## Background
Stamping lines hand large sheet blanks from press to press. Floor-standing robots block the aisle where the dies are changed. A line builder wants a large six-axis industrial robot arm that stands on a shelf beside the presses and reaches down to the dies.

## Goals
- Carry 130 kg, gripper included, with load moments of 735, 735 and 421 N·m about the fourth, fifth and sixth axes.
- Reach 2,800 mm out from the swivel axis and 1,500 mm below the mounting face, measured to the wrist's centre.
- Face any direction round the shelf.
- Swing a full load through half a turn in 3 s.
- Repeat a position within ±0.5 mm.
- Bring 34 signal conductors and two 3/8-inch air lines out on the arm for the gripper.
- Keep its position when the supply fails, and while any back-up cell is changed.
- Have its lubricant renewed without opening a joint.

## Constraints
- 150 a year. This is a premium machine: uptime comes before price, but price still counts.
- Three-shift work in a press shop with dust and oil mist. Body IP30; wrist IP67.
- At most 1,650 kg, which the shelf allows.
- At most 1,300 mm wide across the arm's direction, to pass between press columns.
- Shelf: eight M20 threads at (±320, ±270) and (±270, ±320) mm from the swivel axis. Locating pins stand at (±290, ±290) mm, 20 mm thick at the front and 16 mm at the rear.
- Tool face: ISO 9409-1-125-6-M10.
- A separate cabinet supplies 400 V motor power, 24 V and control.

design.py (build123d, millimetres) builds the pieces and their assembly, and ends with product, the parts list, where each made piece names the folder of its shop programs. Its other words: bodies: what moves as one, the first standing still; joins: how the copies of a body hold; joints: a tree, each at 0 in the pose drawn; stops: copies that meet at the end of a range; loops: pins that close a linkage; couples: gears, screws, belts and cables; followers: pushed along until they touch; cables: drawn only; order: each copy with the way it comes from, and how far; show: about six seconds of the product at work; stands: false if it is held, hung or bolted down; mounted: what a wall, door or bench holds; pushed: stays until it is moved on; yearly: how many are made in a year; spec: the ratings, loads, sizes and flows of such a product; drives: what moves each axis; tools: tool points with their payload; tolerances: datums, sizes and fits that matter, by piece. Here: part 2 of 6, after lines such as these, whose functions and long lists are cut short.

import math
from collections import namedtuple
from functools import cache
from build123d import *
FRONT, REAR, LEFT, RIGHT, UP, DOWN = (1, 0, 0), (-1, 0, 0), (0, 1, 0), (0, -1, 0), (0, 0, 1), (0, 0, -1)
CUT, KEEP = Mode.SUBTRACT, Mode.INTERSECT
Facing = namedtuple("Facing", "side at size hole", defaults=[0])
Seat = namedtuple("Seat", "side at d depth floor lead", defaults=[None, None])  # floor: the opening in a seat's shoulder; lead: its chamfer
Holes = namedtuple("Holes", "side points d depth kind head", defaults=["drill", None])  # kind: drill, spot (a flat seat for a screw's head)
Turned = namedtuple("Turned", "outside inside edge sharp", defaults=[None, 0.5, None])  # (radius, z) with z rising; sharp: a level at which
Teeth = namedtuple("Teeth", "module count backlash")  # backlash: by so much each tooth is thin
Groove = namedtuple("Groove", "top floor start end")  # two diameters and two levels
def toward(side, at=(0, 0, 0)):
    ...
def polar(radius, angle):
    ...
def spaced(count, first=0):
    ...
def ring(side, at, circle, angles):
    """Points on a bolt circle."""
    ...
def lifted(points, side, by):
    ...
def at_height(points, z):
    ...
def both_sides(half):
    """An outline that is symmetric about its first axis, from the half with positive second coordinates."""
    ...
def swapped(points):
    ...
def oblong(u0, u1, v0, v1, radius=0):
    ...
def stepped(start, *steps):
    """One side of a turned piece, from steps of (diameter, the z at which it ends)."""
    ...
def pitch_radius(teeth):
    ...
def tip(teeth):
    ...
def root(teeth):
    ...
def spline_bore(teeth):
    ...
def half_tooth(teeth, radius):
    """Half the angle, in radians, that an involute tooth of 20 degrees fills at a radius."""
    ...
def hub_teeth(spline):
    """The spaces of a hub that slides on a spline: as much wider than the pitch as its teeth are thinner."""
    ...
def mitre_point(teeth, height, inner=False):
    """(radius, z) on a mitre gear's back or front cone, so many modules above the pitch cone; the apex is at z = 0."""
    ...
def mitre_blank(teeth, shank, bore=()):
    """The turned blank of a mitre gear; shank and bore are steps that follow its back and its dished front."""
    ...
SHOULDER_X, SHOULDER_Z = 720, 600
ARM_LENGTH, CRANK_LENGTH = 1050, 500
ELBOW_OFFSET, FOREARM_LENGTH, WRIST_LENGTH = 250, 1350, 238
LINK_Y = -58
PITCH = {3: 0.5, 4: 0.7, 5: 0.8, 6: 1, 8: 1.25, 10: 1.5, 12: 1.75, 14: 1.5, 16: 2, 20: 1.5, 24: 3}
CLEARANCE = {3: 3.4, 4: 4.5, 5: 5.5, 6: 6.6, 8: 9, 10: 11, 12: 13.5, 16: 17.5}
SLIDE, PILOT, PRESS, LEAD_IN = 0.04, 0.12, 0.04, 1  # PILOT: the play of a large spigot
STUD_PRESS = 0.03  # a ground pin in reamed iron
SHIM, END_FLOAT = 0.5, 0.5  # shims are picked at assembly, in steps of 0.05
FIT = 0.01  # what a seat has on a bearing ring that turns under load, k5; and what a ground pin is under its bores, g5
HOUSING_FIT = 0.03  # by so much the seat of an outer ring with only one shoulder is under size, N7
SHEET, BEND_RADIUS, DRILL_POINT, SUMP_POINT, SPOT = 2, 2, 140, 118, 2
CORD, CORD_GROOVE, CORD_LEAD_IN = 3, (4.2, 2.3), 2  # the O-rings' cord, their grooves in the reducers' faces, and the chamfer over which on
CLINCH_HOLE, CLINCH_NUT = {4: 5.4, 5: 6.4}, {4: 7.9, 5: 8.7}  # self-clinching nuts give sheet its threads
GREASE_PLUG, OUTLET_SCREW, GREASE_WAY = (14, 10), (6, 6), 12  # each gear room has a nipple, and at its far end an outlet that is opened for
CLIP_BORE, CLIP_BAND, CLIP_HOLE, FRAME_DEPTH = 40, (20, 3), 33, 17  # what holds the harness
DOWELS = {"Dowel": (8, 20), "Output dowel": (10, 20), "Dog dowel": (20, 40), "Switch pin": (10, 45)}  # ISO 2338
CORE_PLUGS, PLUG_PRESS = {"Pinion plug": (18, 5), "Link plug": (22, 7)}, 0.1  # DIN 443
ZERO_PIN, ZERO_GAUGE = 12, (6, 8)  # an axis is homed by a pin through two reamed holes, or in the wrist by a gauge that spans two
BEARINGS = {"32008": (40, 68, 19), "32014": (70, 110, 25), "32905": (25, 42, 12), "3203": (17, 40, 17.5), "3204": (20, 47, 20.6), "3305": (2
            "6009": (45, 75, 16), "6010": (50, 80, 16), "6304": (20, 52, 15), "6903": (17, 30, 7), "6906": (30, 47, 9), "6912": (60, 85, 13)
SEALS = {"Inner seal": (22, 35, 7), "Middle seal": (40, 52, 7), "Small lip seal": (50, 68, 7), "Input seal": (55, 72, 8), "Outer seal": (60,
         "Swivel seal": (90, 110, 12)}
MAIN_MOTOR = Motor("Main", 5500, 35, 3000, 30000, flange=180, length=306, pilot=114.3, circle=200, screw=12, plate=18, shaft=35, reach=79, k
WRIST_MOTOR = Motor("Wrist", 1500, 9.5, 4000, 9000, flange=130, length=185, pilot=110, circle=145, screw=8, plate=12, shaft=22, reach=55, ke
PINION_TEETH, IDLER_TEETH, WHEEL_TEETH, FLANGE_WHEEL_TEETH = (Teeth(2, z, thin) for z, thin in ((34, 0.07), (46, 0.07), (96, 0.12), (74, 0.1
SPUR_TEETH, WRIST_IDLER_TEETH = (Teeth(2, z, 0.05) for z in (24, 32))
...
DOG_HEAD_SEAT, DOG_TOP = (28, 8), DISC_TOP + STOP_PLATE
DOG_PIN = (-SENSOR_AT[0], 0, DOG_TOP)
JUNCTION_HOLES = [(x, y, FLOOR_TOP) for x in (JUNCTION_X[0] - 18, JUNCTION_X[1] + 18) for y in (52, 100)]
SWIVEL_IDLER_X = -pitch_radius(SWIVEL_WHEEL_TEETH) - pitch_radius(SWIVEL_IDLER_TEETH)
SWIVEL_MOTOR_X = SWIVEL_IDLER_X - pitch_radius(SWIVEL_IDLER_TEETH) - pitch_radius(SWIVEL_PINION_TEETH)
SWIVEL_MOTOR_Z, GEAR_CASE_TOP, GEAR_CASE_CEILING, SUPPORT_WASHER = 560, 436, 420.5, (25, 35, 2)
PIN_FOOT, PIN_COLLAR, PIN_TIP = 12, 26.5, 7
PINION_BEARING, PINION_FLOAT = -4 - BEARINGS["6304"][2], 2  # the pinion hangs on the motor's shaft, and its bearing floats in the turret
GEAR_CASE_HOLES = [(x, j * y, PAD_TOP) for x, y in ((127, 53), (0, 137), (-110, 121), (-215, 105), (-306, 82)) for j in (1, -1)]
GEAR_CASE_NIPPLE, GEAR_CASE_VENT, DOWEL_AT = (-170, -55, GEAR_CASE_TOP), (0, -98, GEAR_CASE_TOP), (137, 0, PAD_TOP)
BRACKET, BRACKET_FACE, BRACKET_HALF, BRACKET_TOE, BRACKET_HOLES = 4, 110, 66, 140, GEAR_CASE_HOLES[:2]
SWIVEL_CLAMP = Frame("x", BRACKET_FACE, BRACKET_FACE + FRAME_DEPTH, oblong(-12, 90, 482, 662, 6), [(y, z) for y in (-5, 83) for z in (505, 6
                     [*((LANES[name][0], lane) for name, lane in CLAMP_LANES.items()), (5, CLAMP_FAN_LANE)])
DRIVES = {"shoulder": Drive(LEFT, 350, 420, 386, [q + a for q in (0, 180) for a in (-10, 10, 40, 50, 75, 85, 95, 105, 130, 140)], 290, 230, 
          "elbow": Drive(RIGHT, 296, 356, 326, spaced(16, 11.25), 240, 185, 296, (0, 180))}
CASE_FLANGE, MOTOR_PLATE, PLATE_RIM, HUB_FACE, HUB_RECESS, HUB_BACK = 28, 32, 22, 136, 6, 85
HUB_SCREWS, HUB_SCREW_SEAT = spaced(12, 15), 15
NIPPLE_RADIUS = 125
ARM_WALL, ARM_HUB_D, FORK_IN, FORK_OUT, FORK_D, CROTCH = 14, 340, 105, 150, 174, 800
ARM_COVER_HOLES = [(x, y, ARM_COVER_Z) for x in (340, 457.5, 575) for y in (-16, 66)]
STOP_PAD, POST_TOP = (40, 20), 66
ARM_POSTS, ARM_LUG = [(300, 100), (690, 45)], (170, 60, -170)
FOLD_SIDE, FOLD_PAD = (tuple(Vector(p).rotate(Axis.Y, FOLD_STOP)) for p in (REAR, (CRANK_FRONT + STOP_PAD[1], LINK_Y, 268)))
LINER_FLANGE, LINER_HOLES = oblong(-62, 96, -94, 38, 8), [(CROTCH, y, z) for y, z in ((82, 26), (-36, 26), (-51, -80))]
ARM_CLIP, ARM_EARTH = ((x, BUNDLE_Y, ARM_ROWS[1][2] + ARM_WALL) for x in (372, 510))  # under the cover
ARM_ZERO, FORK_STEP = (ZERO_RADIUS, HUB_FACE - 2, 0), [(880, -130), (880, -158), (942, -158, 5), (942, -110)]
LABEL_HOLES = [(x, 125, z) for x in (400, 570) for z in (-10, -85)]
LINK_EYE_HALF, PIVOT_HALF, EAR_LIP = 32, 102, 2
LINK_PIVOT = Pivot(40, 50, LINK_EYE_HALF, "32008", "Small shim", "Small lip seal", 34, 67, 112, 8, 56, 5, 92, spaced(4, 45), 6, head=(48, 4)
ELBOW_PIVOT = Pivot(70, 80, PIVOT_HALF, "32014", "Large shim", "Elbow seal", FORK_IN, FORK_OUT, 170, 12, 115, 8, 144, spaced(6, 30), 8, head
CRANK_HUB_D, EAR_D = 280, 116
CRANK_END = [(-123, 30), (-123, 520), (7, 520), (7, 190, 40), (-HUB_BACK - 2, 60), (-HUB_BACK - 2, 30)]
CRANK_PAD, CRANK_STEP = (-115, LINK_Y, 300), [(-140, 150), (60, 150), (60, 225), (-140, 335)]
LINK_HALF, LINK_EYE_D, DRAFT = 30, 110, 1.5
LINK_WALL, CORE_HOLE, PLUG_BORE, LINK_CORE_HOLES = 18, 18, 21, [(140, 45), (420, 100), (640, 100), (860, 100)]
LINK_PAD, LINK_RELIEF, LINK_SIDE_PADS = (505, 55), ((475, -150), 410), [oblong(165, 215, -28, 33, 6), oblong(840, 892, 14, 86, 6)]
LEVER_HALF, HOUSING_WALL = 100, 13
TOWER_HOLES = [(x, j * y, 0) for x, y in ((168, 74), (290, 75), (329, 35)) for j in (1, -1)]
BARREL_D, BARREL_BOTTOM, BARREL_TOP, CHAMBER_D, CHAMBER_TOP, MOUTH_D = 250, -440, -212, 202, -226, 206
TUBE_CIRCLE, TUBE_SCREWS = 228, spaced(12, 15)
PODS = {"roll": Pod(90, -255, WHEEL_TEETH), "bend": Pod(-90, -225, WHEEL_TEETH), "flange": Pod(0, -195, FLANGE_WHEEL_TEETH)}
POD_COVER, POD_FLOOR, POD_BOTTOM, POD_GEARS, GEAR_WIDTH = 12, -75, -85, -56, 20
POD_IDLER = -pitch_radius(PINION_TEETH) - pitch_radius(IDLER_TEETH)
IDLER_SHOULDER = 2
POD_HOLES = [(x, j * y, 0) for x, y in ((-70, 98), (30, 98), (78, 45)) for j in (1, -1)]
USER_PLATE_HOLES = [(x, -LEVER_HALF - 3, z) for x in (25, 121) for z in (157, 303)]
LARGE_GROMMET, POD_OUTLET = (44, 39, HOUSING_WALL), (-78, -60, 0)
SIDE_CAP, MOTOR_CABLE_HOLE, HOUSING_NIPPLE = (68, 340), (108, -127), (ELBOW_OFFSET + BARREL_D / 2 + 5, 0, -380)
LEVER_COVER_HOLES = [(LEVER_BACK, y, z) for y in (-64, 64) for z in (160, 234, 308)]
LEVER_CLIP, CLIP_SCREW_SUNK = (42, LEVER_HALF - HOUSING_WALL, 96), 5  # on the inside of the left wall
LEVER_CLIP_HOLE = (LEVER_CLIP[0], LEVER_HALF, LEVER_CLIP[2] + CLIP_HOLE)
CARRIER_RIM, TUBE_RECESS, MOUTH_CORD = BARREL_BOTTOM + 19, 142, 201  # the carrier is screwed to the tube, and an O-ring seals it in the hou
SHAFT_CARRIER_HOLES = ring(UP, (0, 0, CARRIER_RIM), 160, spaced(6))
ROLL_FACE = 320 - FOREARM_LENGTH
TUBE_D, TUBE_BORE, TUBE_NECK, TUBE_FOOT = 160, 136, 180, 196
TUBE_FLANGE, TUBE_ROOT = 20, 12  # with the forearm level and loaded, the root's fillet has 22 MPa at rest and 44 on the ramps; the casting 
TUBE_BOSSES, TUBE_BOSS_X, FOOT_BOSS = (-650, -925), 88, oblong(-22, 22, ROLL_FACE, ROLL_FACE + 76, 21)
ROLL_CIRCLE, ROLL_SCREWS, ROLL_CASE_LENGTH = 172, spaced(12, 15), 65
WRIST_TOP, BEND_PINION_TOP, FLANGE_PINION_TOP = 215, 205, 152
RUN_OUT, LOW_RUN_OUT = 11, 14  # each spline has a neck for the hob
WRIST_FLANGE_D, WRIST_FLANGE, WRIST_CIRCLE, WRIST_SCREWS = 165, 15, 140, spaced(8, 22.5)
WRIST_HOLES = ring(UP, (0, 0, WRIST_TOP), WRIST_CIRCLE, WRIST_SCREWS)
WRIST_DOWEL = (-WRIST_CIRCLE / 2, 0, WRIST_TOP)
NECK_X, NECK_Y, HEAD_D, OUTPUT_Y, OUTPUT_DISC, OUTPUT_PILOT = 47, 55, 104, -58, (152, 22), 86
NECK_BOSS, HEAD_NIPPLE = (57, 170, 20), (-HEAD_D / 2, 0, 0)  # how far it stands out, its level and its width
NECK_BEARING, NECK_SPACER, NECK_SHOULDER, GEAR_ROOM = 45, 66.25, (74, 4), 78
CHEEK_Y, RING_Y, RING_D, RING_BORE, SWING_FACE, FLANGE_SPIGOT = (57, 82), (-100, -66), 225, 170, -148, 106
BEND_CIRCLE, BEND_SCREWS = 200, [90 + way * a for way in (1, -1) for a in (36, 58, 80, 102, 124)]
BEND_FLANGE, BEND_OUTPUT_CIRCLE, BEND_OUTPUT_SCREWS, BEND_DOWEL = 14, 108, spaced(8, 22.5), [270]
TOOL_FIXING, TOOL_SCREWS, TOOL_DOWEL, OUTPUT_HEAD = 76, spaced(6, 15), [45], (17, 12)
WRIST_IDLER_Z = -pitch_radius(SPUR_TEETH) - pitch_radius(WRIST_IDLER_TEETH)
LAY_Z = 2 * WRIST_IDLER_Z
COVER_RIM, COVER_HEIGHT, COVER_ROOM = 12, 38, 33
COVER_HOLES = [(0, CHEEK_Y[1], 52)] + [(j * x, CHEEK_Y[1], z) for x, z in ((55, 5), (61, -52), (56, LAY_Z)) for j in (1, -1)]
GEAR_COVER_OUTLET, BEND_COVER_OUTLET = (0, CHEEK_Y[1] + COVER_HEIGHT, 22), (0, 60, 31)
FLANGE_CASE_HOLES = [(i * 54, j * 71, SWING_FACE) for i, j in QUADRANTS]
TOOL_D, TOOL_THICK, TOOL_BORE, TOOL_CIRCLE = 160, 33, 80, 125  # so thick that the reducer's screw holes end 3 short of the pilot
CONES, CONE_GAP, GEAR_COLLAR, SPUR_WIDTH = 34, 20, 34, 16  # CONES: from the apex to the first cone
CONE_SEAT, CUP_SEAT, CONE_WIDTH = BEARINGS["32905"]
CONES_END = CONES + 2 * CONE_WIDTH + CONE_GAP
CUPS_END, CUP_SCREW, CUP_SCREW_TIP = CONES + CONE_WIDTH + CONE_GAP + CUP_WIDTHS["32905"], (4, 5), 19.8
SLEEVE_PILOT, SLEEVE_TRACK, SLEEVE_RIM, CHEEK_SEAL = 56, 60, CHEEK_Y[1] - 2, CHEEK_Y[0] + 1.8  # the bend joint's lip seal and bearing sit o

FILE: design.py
CHEEK_BEARING = SLEEVE_RIM - 0.5 - BEARINGS["6912"][2]
SLEEVE = Turned(stepped(CONES, (SLEEVE_PILOT + PRESS, NECK_Y), (SLEEVE_TRACK + FIT, SLEEVE_RIM), (64, CHEEK_Y[1])),
                stepped(CONES, (CUP_SEAT - FIT, CONES + CONE_WIDTH), (38, CONES_END - CONE_WIDTH), (CUP_SEAT - FIT, CHEEK_Y[1])))
SLEEVE_GROOVE = Groove(SLEEVE_PILOT + PRESS, 51, 42.45, 46.55)  # for a dog-point screw; the lay shaft's sleeve lies under the rim of the gear cover instead
SLEEVE_SCREW, SLEEVE_LOCK = (6, 12), (HEAD_D / 2, (SLEEVE_GROOVE.start + SLEEVE_GROOVE.end) / 2, 0)
NECK_RING = Turned(stepped(0, (80 - 0.1, NECK_SPACER)), stepped(0, (73, NECK_SPACER)))
PINION_RING = Turned(stepped(0, (56, NECK_SPACER)), stepped(0, (50 + 0.1, NECK_SPACER)))
SPUR_Y = CHEEK_Y[1] + 3
SPUR_END, IDLER_BEARING = SPUR_Y + SPUR_WIDTH, SPUR_Y
WRIST_PIN_TOP = IDLER_BEARING + BEARINGS["3204"][2]
SPUR = Turned(stepped(CONES_END, (GEAR_COLLAR, SPUR_Y), (tip(SPUR_TEETH), SPUR_END)), stepped(CONES_END, (spline_bore(GEAR_SPLINE), SPUR_END)))
WRIST_IDLER, WRIST_IDLER_GROOVE = idler_blank(WRIST_IDLER_TEETH, "3204", IDLER_BEARING - IDLER_SHOULDER, IDLER_BEARING, SPUR_END, 56), snap_groove("3204", IDLER_BEARING)
WRIST_PIN = Turned(stepped(CHEEK_Y[1] - 19, (16 + STUD_PRESS, CHEEK_Y[1]), (25, IDLER_BEARING), (20, WRIST_PIN_TOP - 0.5)))
NUT_Z, PINION_SEAL = NECK_BEARING + 2 * BEARINGS["6010"][2] + NECK_SPACER, 99  # that seal and a plug in the flange pinion keep the wrist's grease out of the forearm
NUT_THREAD, SMALL_NUT_THREAD = (NUT_Z + 2.5, NUT_Z + 15), (CONES_END + 2.5, CONES_END + 11)
BEND_INPUT_FACE, FLANGE_INPUT_FACE = 54, LAY_Z - SWING_FACE - 4
SPLINE_NECK = root(GEAR_SPLINE) - 0.1


def input_shank(face):
    """The pilot and spline by which a mitre gear sits in a reducer's input."""
    return [(GEAR_COLLAR, face - SHIM), (CONE_SEAT, face + 14), (SPLINE_NECK, face + 14 + RUN_OUT), (tip(GEAR_SPLINE), face + 40)]


BEND_PINION = mitre_blank(LARGE_MITRE, [(58, NECK_BEARING - SHIM), (50 + FIT, NUT_Z - 1), (47.5, NUT_THREAD[0]), (50, NUT_THREAD[1]), (47, BEND_PINION_TOP)],
                          [(CUP_SEAT - FIT, CUPS_END), (39, PINION_SEAL - 8), (35, PINION_SEAL), (30, BEND_PINION_TOP - 35), (spline_bore(BEND_SPLINE), BEND_PINION_TOP)])
FLANGE_PINION = mitre_blank(SMALL_MITRE, [(GEAR_COLLAR, CONES - SHIM), (CONE_SEAT + FIT, CONES_END - 1), (22.5, SMALL_NUT_THREAD[0]), (25, SMALL_NUT_THREAD[1]), (22, FLANGE_PINION_TOP)],
                            [(18, FLANGE_PINION_TOP - 45), (spline_bore(FLANGE_SPLINE), FLANGE_PINION_TOP)])
BEND_GEAR = mitre_blank(LARGE_MITRE, input_shank(BEND_INPUT_FACE))
FLANGE_GEAR = mitre_blank(SMALL_MITRE, input_shank(FLANGE_INPUT_FACE))
MITRE_SHAFT = mitre_blank(SMALL_MITRE, [(GEAR_COLLAR, CONES - SHIM), (CONE_SEAT + FIT, CONES_END - 1), (SPLINE_NECK, CONES_END - 1 + RUN_OUT), (tip(GEAR_SPLINE), SPUR_END - 0.5)])
PINION_WASHER = (9, 28, 3)  # DIN 440 M8


# ---------------------------------------------------------------- What is machined on each piece

def dowel_hole(name, spare=0):
    """The reamed hole for half a dowel."""
    d, length = DOWELS[name]
    return d, length / 2 + spare, "ream"


def zero_hole(*at):
    return Holes(FRONT, [at], *ZERO_GAUGE, "ream")


def grease_way(side, at, depth):
    """The thread of a nipple or an outlet screw, and the hole that goes on from it."""
    return [Holes(side, [at], 6, 8, "tap"), Holes(side, [at], 5, depth)]


def plugged_way(side, at, depth):
    """The thread of a grease plug, and the hole that goes on from it."""
    return [Holes(side, [at], GREASE_PLUG[0], GREASE_PLUG[1] + 2, "tap"), Holes(side, [at], GREASE_WAY, depth)]


def bearing_start(pivot):
    return pivot.inner + EAR_LIP + SEALS[pivot.seal][2] + 1


def bearing_end(pivot):
    return bearing_start(pivot) + BEARINGS[pivot.bearing][2]


def cap_holes(pivot, side, centre):
    return ring(side, lifted([centre], side, pivot.outer)[0], pivot.circle, pivot.screws)


def ear_cuts(pivot, centre):
    """Both ears of a fork: a face for the cap, the bore for seal and bearing, and the cap's threads."""
    cuts = []
    for side in (LEFT, RIGHT):
        at = lifted([centre], side, pivot.outer)[0]
        cuts += [Facing(side, at, pivot.cap + 8, BEARINGS[pivot.bearing][1] - 8), Seat(side, at, BEARINGS[pivot.bearing][1], pivot.outer - pivot.inner - EAR_LIP, pivot.track + 6),
                 Holes(side, cap_holes(pivot, side, centre), pivot.thread, 2 * pivot.thread + 2, "tap")]
    return cuts


def pivot_pin(pivot):
    (head, height), end = pivot.head, bearing_end(pivot)
    return Turned(stepped(-end - height, (head, -end), (pivot.pin - FIT, end - 0.5)), None, 1)


def seal_ring(pivot):
    """Spaces a cone from the eye; the seal runs on it."""
    length = bearing_start(pivot) - pivot.eye
    return Turned(stepped(0, (pivot.track, length)), stepped(0, (pivot.pin + SLIDE, length)))


def pivot_cap(pivot):
    """Its spigot preloads the bearing's cup through a shim; z = 0 is the face on the ear."""
    outside = BEARINGS[pivot.bearing][1]
    start, top = bearing_end(pivot) + SHIM - pivot.outer, pivot.rim + pivot.rise
    return Turned([*stepped(start, (outside - PILOT, 0), (pivot.cap, pivot.rim)), (pivot.boss / 2 + pivot.rise / 2, pivot.rim), (pivot.boss / 2, top)],
                  stepped(start, *pivot.hollow, (0, top)), 0.8)


def cap_nipple(pivot):
    """Its side and its place."""
    return (UP, (0, 0, pivot.rim + pivot.rise)) if pivot == LINK_PIVOT else (REAR, (-pivot.cap / 2, 0, pivot.rim / 2))


def cap_cuts(pivot):
    side, at = cap_nipple(pivot)
    port = [Holes(side, [at], 6, at[2] - pivot.hollow[-1][1], "tap through")] if side == UP else grease_way(side, at, (pivot.cap - pivot.hollow[0][0]) / 2 + 1)
    return [Holes(UP, ring(UP, (0, 0, pivot.rim), pivot.circle, pivot.screws), CLEARANCE[pivot.thread], pivot.rim), *port]


def hub_outlet(drive):
    """Grease goes in at the motor plate, through the reducer, and out by this plug low in the hub's back"""
    return 0, drive.side[1] * HUB_BACK, -drive.carrier_circle / 2


def hub_cuts(drive, size):
    at = lifted([(0, 0, 0)], drive.side, HUB_FACE)[0]
    floor = lifted([at], drive.side, -HUB_RECESS)[0]
    return [Facing(drive.side, at, size + 2, drive.carrier - 8), Seat(drive.side, at, drive.carrier, HUB_RECESS, 120),
            Holes(drive.side, ring(drive.side, floor, drive.carrier_circle, HUB_SCREWS), 16, 28, "tap"),
            *plugged_way((0, -drive.side[1], 0), hub_outlet(drive), HUB_FACE - HUB_RECESS - HUB_BACK)]


def cheek_face(drive):
    return SHOULDER_X, drive.side[1] * CHEEK_OUT, SHOULDER_Z


def motor_holes(motor, at=(0, 0, 0)):
    return ring(UP, at, motor.circle, spaced(4, 45))


def motor_plate(drive):
    return Turned([*stepped(0, (drive.flange, PLATE_RIM)), (drive.step / 2 + 3, PLATE_RIM), (drive.step / 2, MOTOR_PLATE)],
                  stepped(0, (drive.case, 9), (SEALS["Input seal"][1], MOTOR_PLATE - 6), (MAIN_MOTOR.pilot, MOTOR_PLATE)), 1)


def plate_vent(drive):
    """The plug above the motor, which lets the air out at the first filling."""
    return 0, -drive.side[1] * NIPPLE_RADIUS, MOTOR_PLATE


def motor_plate_cuts(drive):
    return [Holes(UP, ring(UP, (0, 0, PLATE_RIM), drive.circle, drive.angles), CLEARANCE[12], PLATE_RIM, head=(20, 10)),
            Holes(UP, motor_holes(MAIN_MOTOR, (0, 0, MOTOR_PLATE)), 12, 15, "tap"), Holes(UP, ring(UP, (0, 0, PLATE_RIM), drive.circle, drive.jacks), 10, PLATE_RIM, "tap through"),
            Holes(UP, [(NIPPLE_RADIUS, 0, MOTOR_PLATE)], 6, MOTOR_PLATE - 9, "tap through"), Holes(UP, [plate_vent(drive)], GREASE_PLUG[0], MOTOR_PLATE - 9, "tap through")]


def frame_screws(frame, level):
    return [(level, u, v) if frame.axis == "x" else (u, level, v) for u, v in frame.screws]


def pod_place(pod):
    """The middle of a wrist motor's flange in the elbow housing, with x pointing away from the forearm's axis."""
    reach = pitch_radius(pod.wheel) + pitch_radius(IDLER_TEETH) - POD_IDLER
    return Pos(ELBOW_OFFSET, 0, pod.top) * Rot(0, 0, pod.angle) * Pos(reach, 0, 0)


def point(place, at=(0, 0, 0)):
    return tuple((place * Pos(*at)).position)


def pod_cuts(pod):
    place = pod_place(pod)
    boss = point(place, (POD_IDLER, 0, POD_GEARS))
    return [Facing(UP, point(place, (1, 0, -POD_COVER)), (200, 244) if pod.angle == 0 else (244, 200)), Facing(UP, boss, 26), Holes(UP, [boss], 17, PIN_FOOT + 1, "ream"),
            Holes(UP, [point(place, (x, y, -POD_COVER)) for x, y, _ in POD_HOLES], 6, 15, "tap")]


def folded(panel, start, end, angle):
    """The flange that is folded off a sheet panel's edge, left of start to end, toward the panel's z if the angle is positive: its edge, bend axis and plane."""
    a, b = panel.from_local_coords(start), panel.from_local_coords(end)
    edge = Plane(origin=a, x_dir=b - a, z_dir=panel.z_dir)
    rise = SHEET + BEND_RADIUS if angle > 0 else -BEND_RADIUS
    return edge, Axis(a + panel.z_dir * rise, (b - a) * math.copysign(1, angle)), Plane(edge.location * Pos(0, 0, rise) * Rot(angle, 0, 0) * Pos(0, 0, -rise))


SHROUD_PANEL = toward(LEFT, (0, SHROUD_Y, 0)).rotated((0, 180, 0))
SHROUD_HEIGHT = SHROUD_TOP - SHROUD_BOTTOM
WING_EDGE = (-SHROUD_HALF, SHROUD_BOTTOM), (-SHROUD_HALF, SHROUD_TOP)
WING_PANEL = folded(SHROUD_PANEL, *WING_EDGE, -WING_ANGLE)[2]
TAB_EDGES = [((0, s - TAB_WIDTH / 2), (0, s + TAB_WIDTH / 2)) for s in SHROUD_TABS]
TAB_HOLES = [tuple(folded(WING_PANEL, *edge, 90)[2].from_local_coords((TAB_WIDTH / 2, 13, 0))) for edge in TAB_EDGES]
SHROUD_HOLES = [(i * x, j * y, FOOT_TOP) for i, j in QUADRANTS for x, y, _ in TAB_HOLES]
NOSE_SCREWS = [Plane(WING_PANEL.location * Pos(z - SHROUD_BOTTOM, along, SHEET)) for z in NOSE_SCREW_Z for along in NOSE_SCREW_ALONG]


def gusset_threads(angle):
    edge = Rot(0, 0, angle) * Rot(90, 0, 0) * Plane(origin=GUSSET[1], x_dir=GUSSET_EDGE, z_dir=GUSSET_EDGE.cross(Vector(UP))).location
    return Holes(tuple(Vector(point(edge, UP)) - edge.position), [point(edge, (along, 0, 0)) for along in GUSSET_HOLES], 6, 10, "tap")


BASE_CUTS = [*(Facing(DOWN, (i * 305, j * 298, 0), (176, 140)) for i, j in QUADRANTS), Facing(DOWN, (0, 0, DECK_UNDERSIDE), 334, 80),
             Seat(DOWN, (0, 0, DECK_UNDERSIDE), CABLE_TUBE_D, CARRIER_FACE - DECK_UNDERSIDE, lead=CORD_LEAD_IN),
             Facing(UP, (0, 0, BASE_TOP), 384, CARRIER_D - 8), Seat(UP, (0, 0, BASE_TOP), CARRIER_D, BASE_TOP - CARRIER_FACE, CABLE_TUBE_D),
             Facing(REAR, (BOX_REAR, 0, (BOX_BOTTOM + BOX_TOP) / 2), (264, 300)), Facing(UP, STOP_PIVOT, 44),
             Holes(UP, ANCHOR_HOLES, 22, FOOT_TOP), Holes(UP, JACK_HOLES, 16, FOOT_TOP, "tap through"), Holes(UP, SHROUD_HOLES, 6, 14, "tap"), *map(gusset_threads, spaced(4, 45)),
             Holes(UP, [(LOCATING, j * LOCATING, FOOT_TOP) for j in (1, -1)], 20, FOOT_TOP, "ream"), Holes(UP, [(-LOCATING, j * LOCATING, FOOT_TOP) for j in (1, -1)], 16, FOOT_TOP, "ream"),
             Holes(DOWN, CARRIER_HOLES, CLEARANCE[16], CARRIER_FACE - DECK_UNDERSIDE), Holes(DOWN, TUBE_HOLES, 6, 14, "tap"), Holes(UP, [(*ZERO_POST, BASE_TOP)], ZERO_PIN, 20, "ream"),
             *plugged_way(FRONT, SWIVEL_OUTLET, SWIVEL_OUTLET[0] - SWIVEL_DRAIN[0] - 5), Holes(UP, [SWIVEL_DRAIN], SUMP_D, CARRIER_FACE - SWIVEL_OUTLET[2] + GREASE_WAY / 2 + 1, "sump"),
             Seat(UP, STOP_PIVOT, STOP_SCREW[0], STOP_SCREW_SUNK, 0, 0.3), Holes(UP, [STOP_PIVOT], STOP_SCREW[2], 26, "tap"), Holes(UP, [SENSOR_AT], 18.5, SENSOR_LUG),
             Holes(REAR, PLATE_HOLES, 5, 13, "tap"), Holes(REAR, [BASE_EARTH], 8, 14, "tap"), GLAND]
TURRET_CUTS = [Facing(DOWN, (0, 0, DISC_BOTTOM), 2 * NECK_R + 20, DRUM_D), Facing(DOWN, (0, 0, CASE_TOP), DRUM_D + 4, CASE_SPIGOT - 8), Seat(DOWN, (0, 0, CASE_TOP), CASE_SPIGOT, 26, CASE_SPIGOT - 40),
               Facing(UP, (-115, 0, PAD_TOP), (550, 320)), Seat(UP, (0, 0, PAD_TOP), 175 - HOUSING_FIT, 18, 160), Seat(UP, (SWIVEL_MOTOR_X, 0, PAD_TOP), 52, PAD_TOP - SWIVEL_GEARS - PINION_BEARING + PINION_FLOAT, 0),
               Holes(UP, [(SWIVEL_IDLER_X, 0, PAD_TOP)], 25, PIN_FOOT + 1, "ream"), Holes(UP, [DOWEL_AT], *dowel_hole("Dowel")),
               *(Seat(UP, (x, y, PAD_TOP), HEAD_POCKET, PAD_TOP - HEAD_SEAT, 0) for x, y, _ in WET_HOLES), Holes(UP, [TURRET_EARTH, *lifted([TURRET_CLIP], RIGHT, CLIP_HOLE)], 8, 14, "tap"),
               *(Holes(side, frame_screws(TURRET_FRAME, side[1] * CHEEK_WEB), 5, 11, "tap") for side in (LEFT, RIGHT)),
               *(cut for drive in DRIVES.values() for cut in (Facing(drive.side, cheek_face(drive), drive.flange + 6, drive.case - 8), Seat(drive.side, cheek_face(drive), drive.case, 50),
                                                              Holes(drive.side, ring(drive.side, cheek_face(drive), drive.circle, drive.angles), 12, 24, "tap"))),
               Holes(DOWN, lifted(TURRET_HOLES, DOWN, DECK - CASE_TOP), CLEARANCE[12], HEAD_SEAT - CASE_TOP), Holes(UP, GEAR_CASE_HOLES, 8, 19, "tap"), Holes(UP, EYE_BOLTS, 24, 42, "tap"),
               *(Seat(DOWN, p, *DOG_HEAD_SEAT, 0) for p in DOG_HOLES), Holes(DOWN, DOG_HOLES, CLEARANCE[16], DISC_TOP - RIM_BOTTOM),
               Holes(DOWN, DOG_DOWELS, DOWELS["Dog dowel"][0], DISC_TOP - RIM_BOTTOM, "ream"), Holes(UP, JUNCTION_HOLES, 6, 14, "tap"),
               Holes(UP, DISC_THREADS, 10, 14, "tap"), Holes(LEFT, PLATE_THREADS, 6, 10, "tap"), Holes(UP, [(*ZERO_POST, DISC_TOP)], ZERO_PIN, DISC_TOP - RIM_BOTTOM, "ream"),
               *(Holes(side, [(x, side[1] * (WALL_Y + 6), z) for x, z in SIDE_BOSSES], 12, 18, "tap") for side in (LEFT, RIGHT)),
               *(Holes(DRIVES[axis].side, [(SHOULDER_X, DRIVES[axis].side[1] * outer, SHOULDER_Z + ZERO_RADIUS)], ZERO_PIN, outer - inner, "ream") for axis, (inner, outer) in TOP_LUG_Y.items())]
DOG_CUTS = [Holes(UP, at_height(DOG_HOLES, DOG_TOP), 16, STOP_PLATE, "tap through"), Holes(UP, at_height(DOG_DOWELS, DOG_TOP), DOWELS["Dog dowel"][0], STOP_PLATE, "ream"),
            Holes(UP, [DOG_PIN], DOWELS["Switch pin"][0], STOP_PLATE, "ream")]
STOP_LEVER_CUTS = [Holes(UP, [(0, 0, STOP_PLATE)], STOP_SCREW[0], STOP_PLATE, "ream")]
BRACKET_CUTS = [Holes(REAR, frame_screws(SWIVEL_CLAMP, BRACKET_FACE - BRACKET), 5, BRACKET, "tap through")]
GEAR_CASE_CUTS = [Facing(DOWN, (-115, 0, PAD_TOP), (550, 320)), Facing(DOWN, (SWIVEL_IDLER_X, 0, GEAR_CASE_CEILING), 44), Holes(DOWN, [(SWIVEL_IDLER_X, 0, GEAR_CASE_CEILING)], 25, PIN_TIP + 1, "ream"),
                  Facing(UP, (SWIVEL_MOTOR_X, 0, SWIVEL_MOTOR_Z), (210, 210)), Seat(UP, (SWIVEL_MOTOR_X, 0, SWIVEL_MOTOR_Z), MAIN_MOTOR.pilot, 6, 76),
                  Seat(UP, (0, 0, GEAR_CASE_TOP + 6), 110, 12, 96), Holes(UP, motor_holes(MAIN_MOTOR, (SWIVEL_MOTOR_X, 0, SWIVEL_MOTOR_Z)), 12, 24, "tap through"),
                  Holes(DOWN, GEAR_CASE_HOLES, CLEARANCE[8], GEAR_CASE_TOP - PAD_TOP), Holes(UP, [GEAR_CASE_NIPPLE], 6, 14, "tap through"),
                  Holes(UP, [GEAR_CASE_VENT], GREASE_PLUG[0], 12, "tap through"), Holes(DOWN, [DOWEL_AT], *dowel_hole("Dowel", 1)),
                  Holes(UP, lifted(GEAR_CASE_HOLES[2:-2], UP, GEAR_CASE_TOP - PAD_TOP), 16, SPOT, "spot"),
                  Holes(UP, lifted(GEAR_CASE_HOLES[-2:], UP, SWIVEL_MOTOR_Z - PAD_TOP), 16, SWIVEL_MOTOR_Z - GEAR_CASE_TOP + SPOT, "spot")]
ARM_CUTS = [*hub_cuts(DRIVES["shoulder"], ARM_HUB_D), *ear_cuts(ELBOW_PIVOT, (ARM_LENGTH, 0, 0)), Holes(UP, ARM_COVER_HOLES, 5, 11, "tap"),
            Holes(UP, [(x, y, POST_TOP) for x, y in ARM_POSTS], 10, 17, "tap"), Holes(DOWN, [ARM_LUG], 10, 17, "tap"), Holes(FOLD_SIDE, [FOLD_PAD], 10, 17, "tap"), Holes(FRONT, LINER_HOLES, 5, 11, "tap"),
            Holes(DOWN, lifted([*lifted([ARM_CLIP], RIGHT, CLIP_HOLE), ARM_EARTH], DOWN, ARM_WALL), 8, ARM_WALL, "tap through"), Holes(LEFT, [ARM_ZERO], ZERO_PIN, 14, "ream"),
            *(Holes(side, [(x, side[1] * y, z) for x, y, z in LABEL_HOLES], 6, 7, "tap") for side in (LEFT, RIGHT))]
CRANK_CUTS = [*hub_cuts(DRIVES["elbow"], CRANK_HUB_D), *ear_cuts(LINK_PIVOT, (0, LINK_Y, CRANK_LENGTH)), Holes(REAR, [CRANK_PAD], 10, 24, "tap through"),
              Holes(RIGHT, [(0, CRANK_END[0][0], ZERO_RADIUS)], ZERO_PIN, 15, "ream")]
LINK_CUTS = [*(Facing(side, (x, side[1] * LINK_EYE_HALF, 0), 96) for side in (LEFT, RIGHT) for x in (0, ARM_LENGTH)),
             *(Seat(LEFT, (x, LINK_EYE_HALF, 0), LINK_PIVOT.pin, 2 * LINK_EYE_HALF) for x in (0, ARM_LENGTH)),
             Holes(LEFT, [(LINK_PAD[0] + dx, LINK_EYE_HALF, LINK_PAD[1]) for dx in (-30, 30)], 6, 12, "tap"), Holes(UP, [(x, 0, z) for x, z in LINK_CORE_HOLES], CORE_PLUGS["Link plug"][0], PLUG_BORE, "ream")]

HOUSING_CUTS = [*ear_cuts(LINK_PIVOT, (0, LINK_Y, CRANK_LENGTH)),
                *(cut for side in (LEFT, RIGHT) for cut in (Facing(side, (0, side[1] * PIVOT_HALF, 0), 130, ELBOW_PIVOT.pin - 10), Seat(side, (0, side[1] * PIVOT_HALF, 0), ELBOW_PIVOT.pin, 45))),
                Facing(DOWN, (ELBOW_OFFSET, 0, BARREL_BOTTOM), BARREL_D + 4, CHAMBER_D - 4), Seat(DOWN, (ELBOW_OFFSET, 0, BARREL_BOTTOM), MOUTH_D, 20, CHAMBER_D - 6),
                Seat(DOWN, (ELBOW_OFFSET, 0, CHAMBER_TOP), 47, 12 + END_FLOAT, 0), Seat(DOWN, (ELBOW_OFFSET, 0, CHAMBER_TOP + 12 + END_FLOAT), 40, 1.5, 0),
                Holes(DOWN, ring(DOWN, (ELBOW_OFFSET, 0, BARREL_BOTTOM), TUBE_CIRCLE, TUBE_SCREWS), 10, 23, "tap"), *(cut for pod in PODS.values() for cut in pod_cuts(pod)),
                Holes(REAR, LEVER_COVER_HOLES, 5, HOUSING_WALL, "tap through"), Seat(LEFT, LEVER_CLIP_HOLE, 16, CLIP_SCREW_SUNK, 0), Holes(LEFT, [LEVER_CLIP_HOLE], CLEARANCE[8], HOUSING_WALL),
                Holes(UP, TOWER_HOLES, 6, 14, "tap"), Holes(RIGHT, USER_PLATE_HOLES, 5, 11, "tap"), Holes(FRONT, [HOUSING_NIPPLE], 6, 14, "tap through"), Holes(FRONT, [HOUSING_NIPPLE], 5, 32),
                Holes(FRONT, [(HOUSING_NIPPLE[0], y, HOUSING_NIPPLE[2]) for y in (-50, 50)], 8, 14, "tap"), Holes(FRONT, [(153, y, z) for y in (-50, 50) for z in (180, 340)], 8, 12, "tap")]
POD_COVER_CUTS = [Seat(DOWN, (0, 0, -POD_COVER), WRIST_MOTOR.pilot, POD_COVER), Holes(DOWN, [(POD_IDLER, 0, -POD_COVER)], 17, PIN_TIP + 1, "ream"),
                  Holes(DOWN, motor_holes(WRIST_MOTOR, (0, 0, -POD_COVER)), 8, POD_COVER, "tap through"), Holes(DOWN, lifted(POD_HOLES, DOWN, POD_COVER), CLEARANCE[6], POD_COVER),
                  Holes(DOWN, lifted([POD_OUTLET], DOWN, POD_COVER), OUTLET_SCREW[0], POD_COVER, "tap through")]
TUBE_CUTS = [Holes(UP, ring(UP, (0, 0, BARREL_BOTTOM), TUBE_CIRCLE, TUBE_SCREWS), CLEARANCE[10], TUBE_FLANGE), Holes(DOWN, ring(DOWN, (0, 0, ROLL_FACE), ROLL_CIRCLE, ROLL_SCREWS), 8, 18, "tap"),
             *(Holes(side, [(side[0] * TUBE_BOSS_X, y, z) for y in (-30, 30) for z in TUBE_BOSSES], 6, 12, "tap") for side in (FRONT, REAR)),
             Holes(UP, lifted(SHAFT_CARRIER_HOLES, DOWN, CARRIER_RIM - BARREL_BOTTOM), 6, 15, "tap"), zero_hole(TUBE_FOOT / 2, 0, ROLL_FACE + 15)]
WRIST_BASE_CUTS = [Facing(UP, (0, 0, WRIST_TOP), WRIST_FLANGE_D + 4, 92), Seat(UP, (0, 0, WRIST_TOP), 100, 5, 80),
                   Seat(UP, (0, 0, WRIST_TOP - 5), NECK_SHOULDER[0], WRIST_TOP - 5 - NECK_BEARING + NECK_SHOULDER[1]), Seat(UP, (0, 0, WRIST_TOP - 5), 80, WRIST_TOP - 5 - NECK_BEARING, NECK_SHOULDER[0]),
                   Facing(RIGHT, (0, OUTPUT_Y, 0), OUTPUT_DISC[0] + 4, GEAR_ROOM), Seat(RIGHT, (0, OUTPUT_Y, 0), OUTPUT_PILOT, 5, GEAR_ROOM),
                   Facing(LEFT, (0, NECK_Y, 0), HEAD_D - 12), Seat(LEFT, (0, NECK_Y, 0), SLEEVE_PILOT, 25),
                   Holes(RIGHT, ring(RIGHT, (0, OUTPUT_Y, 0), BEND_OUTPUT_CIRCLE, BEND_OUTPUT_SCREWS), 10, 16.5, "tap"),
                   Holes(RIGHT, ring(RIGHT, (0, OUTPUT_Y, 0), BEND_OUTPUT_CIRCLE, BEND_DOWEL), *dowel_hole("Output dowel")),
                   Holes(UP, WRIST_HOLES, CLEARANCE[8], WRIST_FLANGE), Holes(UP, [WRIST_DOWEL], *dowel_hole("Dowel")),
                   Holes(FRONT, [SLEEVE_LOCK], SLEEVE_SCREW[0], (HEAD_D - SLEEVE_PILOT) / 2, "tap through", (8, 15)), Holes(REAR, [HEAD_NIPPLE], 6, (HEAD_D - GEAR_ROOM) / 2, "tap through"),
                   zero_hole(WRIST_FLANGE_D / 2, 0, WRIST_TOP - 7), zero_hole(OUTPUT_DISC[0] / 2, OUTPUT_Y + 8, 0)]
SWING_CUTS = [Facing(LEFT, (0, CHEEK_Y[1], -42), (170, 236)), Seat(LEFT, (0, CHEEK_Y[1], 0), 85 - HOUSING_FIT, CHEEK_Y[1] - CHEEK_BEARING, 80), Seat(LEFT, (0, CHEEK_BEARING, 0), 80, CHEEK_BEARING - CHEEK_SEAL, 66),
              Seat(LEFT, (0, CHEEK_Y[1], LAY_Z), SLEEVE_TRACK + 1, CHEEK_Y[1] - NECK_Y, 0), Seat(LEFT, (0, CHEEK_Y[1], LAY_Z), 65, 2.5, SLEEVE_TRACK + 1),
              Seat(LEFT, (0, NECK_Y, LAY_Z), SLEEVE_PILOT, 25), Holes(LEFT, [(0, CHEEK_Y[1], WRIST_IDLER_Z)], 16, 20, "ream"), Holes(LEFT, COVER_HOLES, 6, 13, "tap"),
              Facing(RIGHT, (0, RING_Y[0], 0), RING_D + 4, RING_BORE - 8), Seat(RIGHT, (0, RING_Y[0], 0), RING_BORE, RING_Y[1] - RING_Y[0]),
              Holes(RIGHT, ring(RIGHT, (0, RING_Y[0], 0), BEND_CIRCLE, BEND_SCREWS), CLEARANCE[8], RING_Y[1] - RING_Y[0]),
              Holes(LEFT, ring(RIGHT, (0, RING_Y[1], 0), BEND_CIRCLE, BEND_SCREWS), 16, SPOT, "spot"), Facing(DOWN, (0, -9, SWING_FACE), (184, 206)),
              Seat(DOWN, (0, 0, SWING_FACE), FLANGE_SPIGOT, 4.5, 60), Holes(DOWN, FLANGE_CASE_HOLES, 10, 16, "tap"), zero_hole(RING_D / 2, sum(RING_Y) / 2, 0), zero_hole(80, 0, SWING_FACE + 7)]
GEAR_COVER_CUTS = [Facing(RIGHT, (0, CHEEK_Y[1], -42), (170, 236)),
                   Holes(LEFT, lifted(COVER_HOLES, LEFT, COVER_HEIGHT), CLEARANCE[6], COVER_HEIGHT, head=(12, COVER_HEIGHT - 10)),
                   Holes(LEFT, [GEAR_COVER_OUTLET], OUTLET_SCREW[0], COVER_HEIGHT - COVER_ROOM, "tap through")]
BEND_COVER_CUTS = [Holes(DOWN, ring(UP, (0, 0, 0), BEND_CIRCLE, BEND_SCREWS), 8, 16, "tap"), Holes(UP, [BEND_COVER_OUTLET], OUTLET_SCREW[0], 13, "tap through")]
TOOL_FLANGE_CUTS = [Holes(DOWN, ring(DOWN, (0, 0, 0), TOOL_CIRCLE, spaced(6)), 10, 12, "tap"),
                    Holes(DOWN, ring(DOWN, (0, 0, 0), TOOL_CIRCLE, (90, 270)), 10, 8, "ream"),
                    Holes(UP, ring(UP, (0, 0, TOOL_THICK), TOOL_FIXING, TOOL_SCREWS), 10, 17.5, "tap"), Holes(UP, ring(UP, (0, 0, TOOL_THICK), TOOL_FIXING, TOOL_DOWEL), *dowel_hole("Output dowel")),
                    zero_hole(TOOL_D / 2, 0, TOOL_THICK / 2)]


def end_thread(piece, d=8):
    """The thread for the screw that clamps what sits on a shaft or pin."""
    return [Holes(UP, [(0, 0, piece.outside[-1][1])], d, 2 * d, "tap")]


# ---------------------------------------------------------------- Features

def outline(points):
    """A sketch through (u, v) points; a third number rounds that corner."""
    with BuildSketch() as sketch:
        Polygon(*[p[:2] for p in points], align=None)
        for u, v, *radius in points:
            if radius and radius[0]:
                fillet(sketch.vertices().sort_by_distance((u, v, 0))[0], radius[0])
    return sketch.sketch


def discs(d, centres):
    with BuildSketch() as sketch:
        with Locations(*centres):
            Circle(d / 2)
    return sketch.sketch


def pad(sketch, axis, start, end, taper=0, edge=0, mode=Mode.ADD):
    """Extrudes a sketch along "x" (drawn in y, z), "y" (x, z) or "z" (x, y); edge rounds the far end, or both ends if it is a pair."""
    plane, way = {"x": (Plane.YZ.offset(start), FRONT), "y": (Plane.XZ.offset(-start), LEFT), "z": (Plane.XY.offset(start), UP)}[axis]
    way = Vector(way) * math.copysign(1, end - start)
    with BuildPart() as feature:
        extrude(plane * sketch, abs(end - start), dir=way, taper=taper)
        for k, radius in zip((0, -1), edge if isinstance(edge, tuple) else (0, edge)):
            if radius:
                fillet(feature.faces().group_by(Axis((0, 0, 0), way))[k].edges(), radius)
    add(feature.part, mode=mode)


def prism(points, *sizes, **words):
    pad(outline(points), *sizes, **words)


def boss(d, centre, *sizes, **words):
    pad(discs(d, [centre]), *sizes, **words)


def section(piece):
    """The half section of a turned piece, with its square outer corners chamfered."""
    inside = piece.inside or [(0, piece.outside[0][1]), (0, piece.outside[-1][1])]
    corners = list(dict.fromkeys(piece.outside + inside[::-1]))
    corners = [p for k, p in enumerate(corners) if p[0] or corners[k - 1][0] or corners[(k + 1) % len(corners)][0]]
    points = []
    for k, corner in enumerate(corners):
        before, after = Vector(corner) - Vector(corners[k - 1]), Vector(corners[(k + 1) % len(corners)]) - Vector(corner)
        size = min(piece.edge, 0.4 * before.length, 0.4 * after.length)
        if corner[0] and corner[1] != piece.sharp and before.normalized().cross(after.normalized()).Z > 0.999 and before.X * before.Y == 0:
            points += [tuple(Vector(corner) - before.normalized() * size)[:2], tuple(Vector(corner) + after.normalized() * size)[:2]]
        else:
            points.append(corner)
    return points


def spun(points, place=Location()):
    """The solid of a (radius, z) outline about z."""
    with BuildPart() as solid:
        revolve(Plane.XZ * outline(points), Axis.Z)
    return place * solid.part


def turn(piece, mode=Mode.ADD):
    add(spun(section(piece)), mode=mode)


def hole_sizes(holes):
    """The drill of a hole and the depth of its full diameter."""
    if holes.kind == "tap":
        return round(holes.d - PITCH[holes.d] + 0.001, 1), holes.depth + 2 * PITCH[holes.d]
    if holes.kind == "tap through":
        return round(holes.d - PITCH[holes.d] + 0.001, 1), holes.depth + 4 * PITCH[holes.d]
    if holes.kind == "spot":
        return holes.d, holes.depth
    return (holes.d - (0.2 if holes.d <= 13 else 0.5), holes.depth + 1) if holes.kind == "ream" else (holes.d, holes.depth + 0.5)


def thread_depth(holes):
    return holes.depth + (2 * PITCH[holes.d] if holes.kind == "tap through" else 0)


def hole_section(holes):
    (drill, drilled), depth = hole_sizes(holes), thread_depth(holes)
    point_rise = 0 if holes.kind in ("ream", "spot") else drill / 2 / math.tan(math.radians((SUMP_POINT if holes.kind == "sump" else DRILL_POINT) / 2))  # reamed holes are drilled flat
    mouth = [(holes.head[0] / 2, 0), (holes.head[0] / 2, -holes.head[1]), (holes.d / 2, -holes.head[1])] if holes.head else [(holes.d / 2, 0)]
    thread = [] if drill == holes.d else [(holes.d / 2, -depth), (drill / 2, -depth)]
    return [(0, 0), *mouth, *thread, (drill / 2, -drilled), (0, -drilled - point_rise)]


def lead(seat):
    """The chamfer at a seat's mouth; a shallow relief has none."""
    return seat.lead or (LEAD_IN if seat.depth >= 4 * LEAD_IN else 0)


def machine(cuts):
    """Bores the seats, each with its lead-in, and drills the holes."""
    for cut in cuts:
        if isinstance(cut, Seat):
            r = cut.d / 2
            mouth = [(r + lead(cut), 0), (r, -lead(cut))] if lead(cut) else [(r, 0)]
            add(spun([(0, 0), *mouth, (r, -cut.depth), (0, -cut.depth)], toward(cut.side, cut.at).location), mode=CUT)
        elif isinstance(cut, Holes):
            hole = spun(hole_section(cut))
            add([toward(cut.side, p).location * hole for p in cut.points], mode=CUT)


def hob(teeth, start, end):
    """Cuts involute teeth, the first on +x."""
    radii = [max(root(teeth) / 2, pitch_radius(teeth) * math.cos(math.radians(20))), pitch_radius(teeth) - 0.1 * teeth.module, tip(teeth) / 2 + 0.1]
    flank = [(r, 180 / teeth.count - math.degrees(half_tooth(teeth, r))) for r in radii]
    with BuildSketch() as gap:
        with BuildLine():
            for way in (1, -1):
                ThreePointArc(*[polar(r, way * a) for r, a in flank])
            floor = [polar(root(teeth) / 2, way * flank[0][1]) for way in (1, -1)] if radii[0] > root(teeth) / 2 else []
            Polyline(polar(radii[0], flank[0][1]), *floor, polar(radii[0], -flank[0][1]))
            Polyline(polar(radii[-1], flank[-1][1]), (radii[-1] + 1, 0), polar(radii[-1], -flank[-1][1]))
        make_face()
    space = Solid.extrude(Pos(0, 0, start) * gap.face(), (0, 0, end - start))
    add([Rot(0, 0, a) * space for a in spaced(teeth.count, 180 / teeth.count)], mode=CUT)


def mitre_flank(teeth, height):
    """A point on the flank of a mitre gear's tooth space, on the back cone, so many modules above the pitch cone; the space is centred on +x."""
    virtual = Teeth(teeth.module, teeth.count * math.sqrt(2), teeth.backlash)
    radius, z = mitre_point(teeth, height)
    half = math.pi / teeth.count - math.sqrt(2) * half_tooth(virtual, pitch_radius(virtual) + height * teeth.module)
    return Vector(radius * math.cos(half), radius * math.sin(half), z)


def mitre_heights(teeth):
    """Root, base circle and tip of a mitre tooth, in modules above the pitch cone."""
    return -1.25, max(-1.2, teeth.count / math.sqrt(2) * (math.cos(math.radians(20)) - 1)), 1.1


def mitre_teeth(teeth):
    """Cuts straight bevel teeth that run to the apex, the first on +x."""
    low, base, high = mitre_heights(teeth)

    def space(distance):
        def at(height, way):
            p = mitre_flank(teeth, height)
            return Vector(p.X, way * p.Y, p.Z) * (2 * distance * pitch_radius(teeth) / (p.X + p.Z))

        flanks = [Edge.make_spline([at(base + (high - base) * (k / 5) ** 1.5, way) for k in range(6)]) for way in (1, -1)]
        runs = [[at(base, 1), at(low, 1), at(low, -1), at(base, -1)], [at(high, 1), at(high, -1)]]
        return Wire(flanks + [Edge.make_line(a, b) for run in runs for a, b in zip(run, run[1:])])

    gap = Solid.make_loft([space(0.97 - teeth.face / (pitch_radius(teeth) * math.sqrt(2))), space(1.01)], ruled=True)
    add([Rot(0, 0, a) * gap for a in spaced(teeth.count, 180 / teeth.count)], mode=CUT)


def broach(spline, start, end):
    with BuildPart(mode=Mode.PRIVATE) as spaces:
        boss(tip(spline) + 2 * SPLINE_TIP_PLAY, (0, 0), "z", start, end)
        hob(hub_teeth(spline), start, end)
    add(spaces.part, mode=CUT)


def keyway(key, start, end):
    prism(oblong(0, key.to, -key.width / 2, key.width / 2), "z", start, end, mode=CUT)


def neck(groove):
    add(spun(oblong(groove.floor / 2, groove.top / 2 + math.copysign(1, groove.top - groove.floor), groove.start, groove.end)), mode=CUT)


def cord_groove(bore, z, side=UP):
    """The face groove for an O-ring of that bore."""
    middle, (width, depth) = (bore + CORD) / 2, CORD_GROOVE
    add(spun(oblong(middle - width / 2, middle + width / 2, -depth, 0), toward(side, (0, 0, z)).location), mode=CUT)


def panel(plane, points, holes=(), thickness=SHEET):
    """A flat of sheet on a plane; holes are (diameter or outline, centres)."""
    extrude(plane * outline(points), thickness, dir=plane.z_dir)
    for size, centres in holes:
        for sketch in [Pos(*c) * outline(size) for c in centres] if isinstance(size, list) else [discs(size, centres)]:
            extrude(plane * sketch, thickness, dir=plane.z_dir, mode=CUT)


def fold(plane, start, end, angle):
    """Adds a bend to a panel's edge, and gives the plane of the flange."""
    edge, axis, flange = folded(plane, start, end, angle)
    cut = Plane(origin=edge.origin, x_dir=edge.x_dir, z_dir=-edge.y_dir)
    revolve(cut * outline(oblong(0, math.dist(start, end), 0, SHEET)), axis, abs(angle))
    return flange


def square(width, height=None, centre=(0, 0)):
    """The corners of a rectangle of holes."""
    return [(centre[0] + i * width / 2, centre[1] + j * (height or width) / 2) for i, j in QUADRANTS]


def fan_holes(centre):
    """A grille of slots behind a fan, and the holes for its four nuts."""
    pitch = GRILLE_SLOT + GRILLE_WEB
    count = FAN_BORE // pitch
    slots = [((k - (count - 1) / 2) * pitch, j) for k in range(count) for j in (1, -1)]
    return [(oblong(u - GRILLE_SLOT / 2, u + GRILLE_SLOT / 2, *sorted((j * GRILLE_WEB / 2, j * round(math.sqrt(FAN_BORE ** 2 - (2 * abs(u) + GRILLE_SLOT) ** 2) / 2))), 3), [centre])
            for u, j in slots] + [(CLINCH_HOLE[4], square(FAN_HOLES, centre=centre))]


def turned_piece(piece, cuts=(), groove=None):
    with BuildPart() as part:
        turn(piece)
        if groove:
            neck(groove)
        machine(cuts)
    return part.part


def machined(casting, cuts):
    with BuildPart() as part:
        add(casting)
        machine(cuts)
    return part.part


# ---------------------------------------------------------------- Base

def connector_box():
    """The base's rear end, with the two blocks of the swivel stop on its roof."""
    inner = BOX_HALF - BOX_WALL
    prism(oblong(-BOX_HALF, BOX_HALF, BOX_BOTTOM, BOX_TOP, 8), "x", BOX_REAR, BOX_STEP, taper=1, edge=5)
    prism(oblong(2 - BOX_HALF, BOX_HALF - 2, BOX_BOTTOM + 2, BOX_LOW, 8), "x", BOX_STEP - 10, BASE_REAR, taper=1)
    for j in (1, -1):
        prism([(x, j * y, r) for x, y, r in STOP_BLOCK], "z", BOX_LOW - 10, BLOCK_TOP, edge=3)
        prism(BOX_PAD, "y", j * inner, j * BOX_PAD_Y, edge=3)
    prism(oblong(-inner, inner, BOX_BOTTOM + BOX_WALL + 1, BOX_TOP - BOX_WALL - 1, 8), "x", BOX_REAR, BOX_STEP - BOX_WALL, taper=1, edge=5, mode=CUT)
    prism(oblong(2 - inner, inner - 2, BOX_BOTTOM + BOX_WALL + 3, BOX_LOW - BOX_WALL, 8), "x", BOX_STEP - 25, BOX_INSIDE, taper=1, edge=4, mode=CUT)
    boss(34, STOP_PIVOT[:2], "z", STOP_PIVOT[2] - 34, STOP_PIVOT[2])
    boss(34, SENSOR_AT[:2], "z", SENSOR_AT[2] - SENSOR_LUG, SENSOR_AT[2])


@cache
def base_casting():
    with BuildPart() as base:
        prism(BASE_PLAN, "z", SOLE, FOOT_TOP, taper=DRAFT, edge=4)
        for i, j in QUADRANTS:
            prism([(i * x, j * y, r) for x, y, r in FOOT_PAD], "z", SOLE, 0)
            prism([(i * x, j * y, r) for x, y, r in SOLE_POCKET], "z", SOLE, SOLE + SOLE_POCKET_DEPTH, edge=3, mode=CUT)
        add(spun([(0, SOLE + 2), (DRUM_D / 2 + 14, SOLE + 2), (DRUM_D / 2 + 14, FOOT_TOP), (DRUM_D / 2 + 4, FOOT_TOP + 12, 10), (DRUM_D / 2, BASE_TOP - 4, 6), (190, BASE_TOP - 4),
                  (189, BASE_TOP), (0, BASE_TOP)]))
        with BuildPart(mode=Mode.PRIVATE) as gusset:
            prism(GUSSET, "y", -14, 14)
            prism([(-12, 30), (12, 30), (8, 240), (-8, 240)], "x", 200, 400, mode=KEEP)
        add([Rot(0, 0, a) * gusset.part for a in spaced(4, 45)])
        boss(ZERO_POST_D, ZERO_POST, "z", 185, BASE_TOP)
        prism([(-TUNNEL_HALF, SOLE), (TUNNEL_HALF, SOLE), (TUNNEL_HALF - 4, TUNNEL_TOP, 10), (4 - TUNNEL_HALF, TUNNEL_TOP, 10)], "x", BASE_REAR, -200)
        connector_box()
        boss(22, SWIVEL_OUTLET[1:], "x", SWIVEL_OUTLET[0], DRUM_D / 2 + 2, mode=CUT)
        inner = DRUM_D / 2 - DRUM_WALL
        add(spun([(0, 0), (inner + 5, 0), (inner, DECK_UNDERSIDE + 8, 14), (168, DECK_UNDERSIDE + 8), (165, DECK_UNDERSIDE), (0, DECK_UNDERSIDE)]), mode=CUT)
        half, top = TUNNEL_WINDOW
        prism([(-half - 4, 0), (half + 4, 0), (half, top, 14), (-half, top, 14)], "x", BASE_REAR, -190, mode=CUT)
        prism(oblong(-half, half, 40, top, 16), "x", BOX_STEP, BASE_REAR, mode=CUT)
        with BuildPart(mode=Mode.PRIVATE) as rib:
            prism([(172, DECK_UNDERSIDE + 10), (172, DECK_UNDERSIDE), (inner + 6, 60), (inner + 6, DECK_UNDERSIDE + 10)], "y", -12, 12)
            prism([(-6, 50), (6, 50), (10, 230), (-10, 230)], "x", 150, 240, mode=KEEP)
        add([Rot(0, 0, a) * rib.part for a in (0, 60, 120, 240, 300)])
    return base.part


def make_base():
    return machined(base_casting(), BASE_CUTS)


def make_cable_tube():
    return turned_piece(CABLE_TUBE, CABLE_TUBE_CUTS, CABLE_TUBE_GROOVE)


def make_tube_liner():
    return turned_piece(TUBE_LINER)


@cache
def make_side_shroud():
    """Leads a fan's air round the swivel reducer; its slots pass the base's gussets."""
    slot_from, slot_to, slot_top = SHROUD_SLOT
    slot = slot_top - SHROUD_BOTTOM
    with BuildPart() as shroud:
        wing = fold(SHROUD_PANEL, *WING_EDGE, -WING_ANGLE)
        panel(wing, [(0, 0), (SHROUD_HEIGHT, 0), (SHROUD_HEIGHT, WING, 3), (0, WING), (0, slot_to), (slot, slot_to - 5, 5), (slot, slot_from + 5, 5), (0, slot_from)],
              [(CLINCH_HOLE[5], [(z - SHROUD_BOTTOM, along) for z in NOSE_SCREW_Z for along in NOSE_SCREW_ALONG])])
        for edge in TAB_EDGES:
            panel(fold(wing, *edge, 90), [(0, 0), (TAB_WIDTH, 0), (TAB_WIDTH, TAB_LENGTH, 4), (0, TAB_LENGTH, 4)], [(CLEARANCE[6], [(TAB_WIDTH / 2, 13)])])
        mirror(about=Plane.YZ)
        panel(SHROUD_PANEL, oblong(-SHROUD_HALF, SHROUD_HALF, SHROUD_BOTTOM, SHROUD_TOP), [*fan_holes((0, BASE_FAN_Z)), (SMALL_GROMMET[0], [FAN_LEAD])])
    return shroud.part


def make_front_shroud():
    face, lap = toward(FRONT, (NOSE_X, 0, 0)), WING_PANEL.offset(SHEET)
    corner = lap.origin.Y - (NOSE_X - lap.origin.X) * math.tan(math.radians(WING_ANGLE))
    half, height = corner - BEND_RADIUS * math.tan(math.radians(45 - WING_ANGLE / 2)), SHROUD_TOP - NOSE_BOTTOM
    with BuildPart() as shroud:
        wing = fold(face, (half, SHROUD_TOP), (half, NOSE_BOTTOM), WING_ANGLE - 90)
        panel(wing, [(0, 0), (height, 0), (height, NOSE_WING, 3), (0, NOSE_WING, 3)], [(CLEARANCE[5], [tuple(wing.to_local_coords(s.origin))[:2] for s in NOSE_SCREWS])])
        mirror(about=Plane.XZ)
        panel(face, oblong(-half, half, NOSE_BOTTOM, SHROUD_TOP), [(NOSE_HOLE, [(0, BASE_FAN_Z)])])
    return shroud.part


def standoff_places():
    return square(*BOARD_HOLES, BOARD_AT) + [(BATTERY_AT[0] + j * BATTERY_HOLES / 2, BATTERY_AT[1]) for j in (1, -1)]


def make_connector_plate():
    (y, z), (ear, ear_top) = MAIN_PORT, PLATE_EAR
    with BuildPart() as plate:
        panel(Plane.YZ.offset(BOX_REAR - PLATE), swapped(both_sides([(BOX_BOTTOM, ear, 4), (ear_top, ear, 4), (ear_top, BOX_HALF, 2), (BOX_TOP, BOX_HALF, 8)])),
              [(CLEARANCE[5], [p[1:] for p in PLATE_HOLES] + PLATE_EAR_HOLES), (AIR_HOLE, [(y, PORT_Z) for y in (*AIR_PORTS, FIELDBUS_PORT)]), (USER_HOLE, [(USER_PORT, PORT_Z)]),
               (oblong(-MAIN_WINDOW[0] / 2, MAIN_WINDOW[0] / 2, -MAIN_WINDOW[1] / 2, MAIN_WINDOW[1] / 2, 3), [(y, z)]),
               (CLINCH_HOLE[4], square(*MAIN_SQUARE, MAIN_PORT) + square(USER_SQUARE, centre=(USER_PORT, PORT_Z))), (STANDOFF[0], standoff_places()), (EARTH_STUD[0], [PLATE_EARTH]),
               (FRAME_STUD[0], BOX_FRAME.screws)], PLATE)
    return plate.part


def make_battery_board():
    """Feeds the six absolute encoders from the lithium pack while the cabinet is off"""
    with BuildPart() as board:
        panel(Plane.XY, oblong(-BOARD_SIZE[0] / 2, BOARD_SIZE[0] / 2, -BOARD_SIZE[1] / 2, BOARD_SIZE[1] / 2), [(3.2, square(*BOARD_HOLES)), (HEADER_PINS[0], [(x + j * HEADER_PINS[1] / 2, 0) for x in BOARD_SOCKETS for j in (1, -1)])], BOARD)
    return board.part
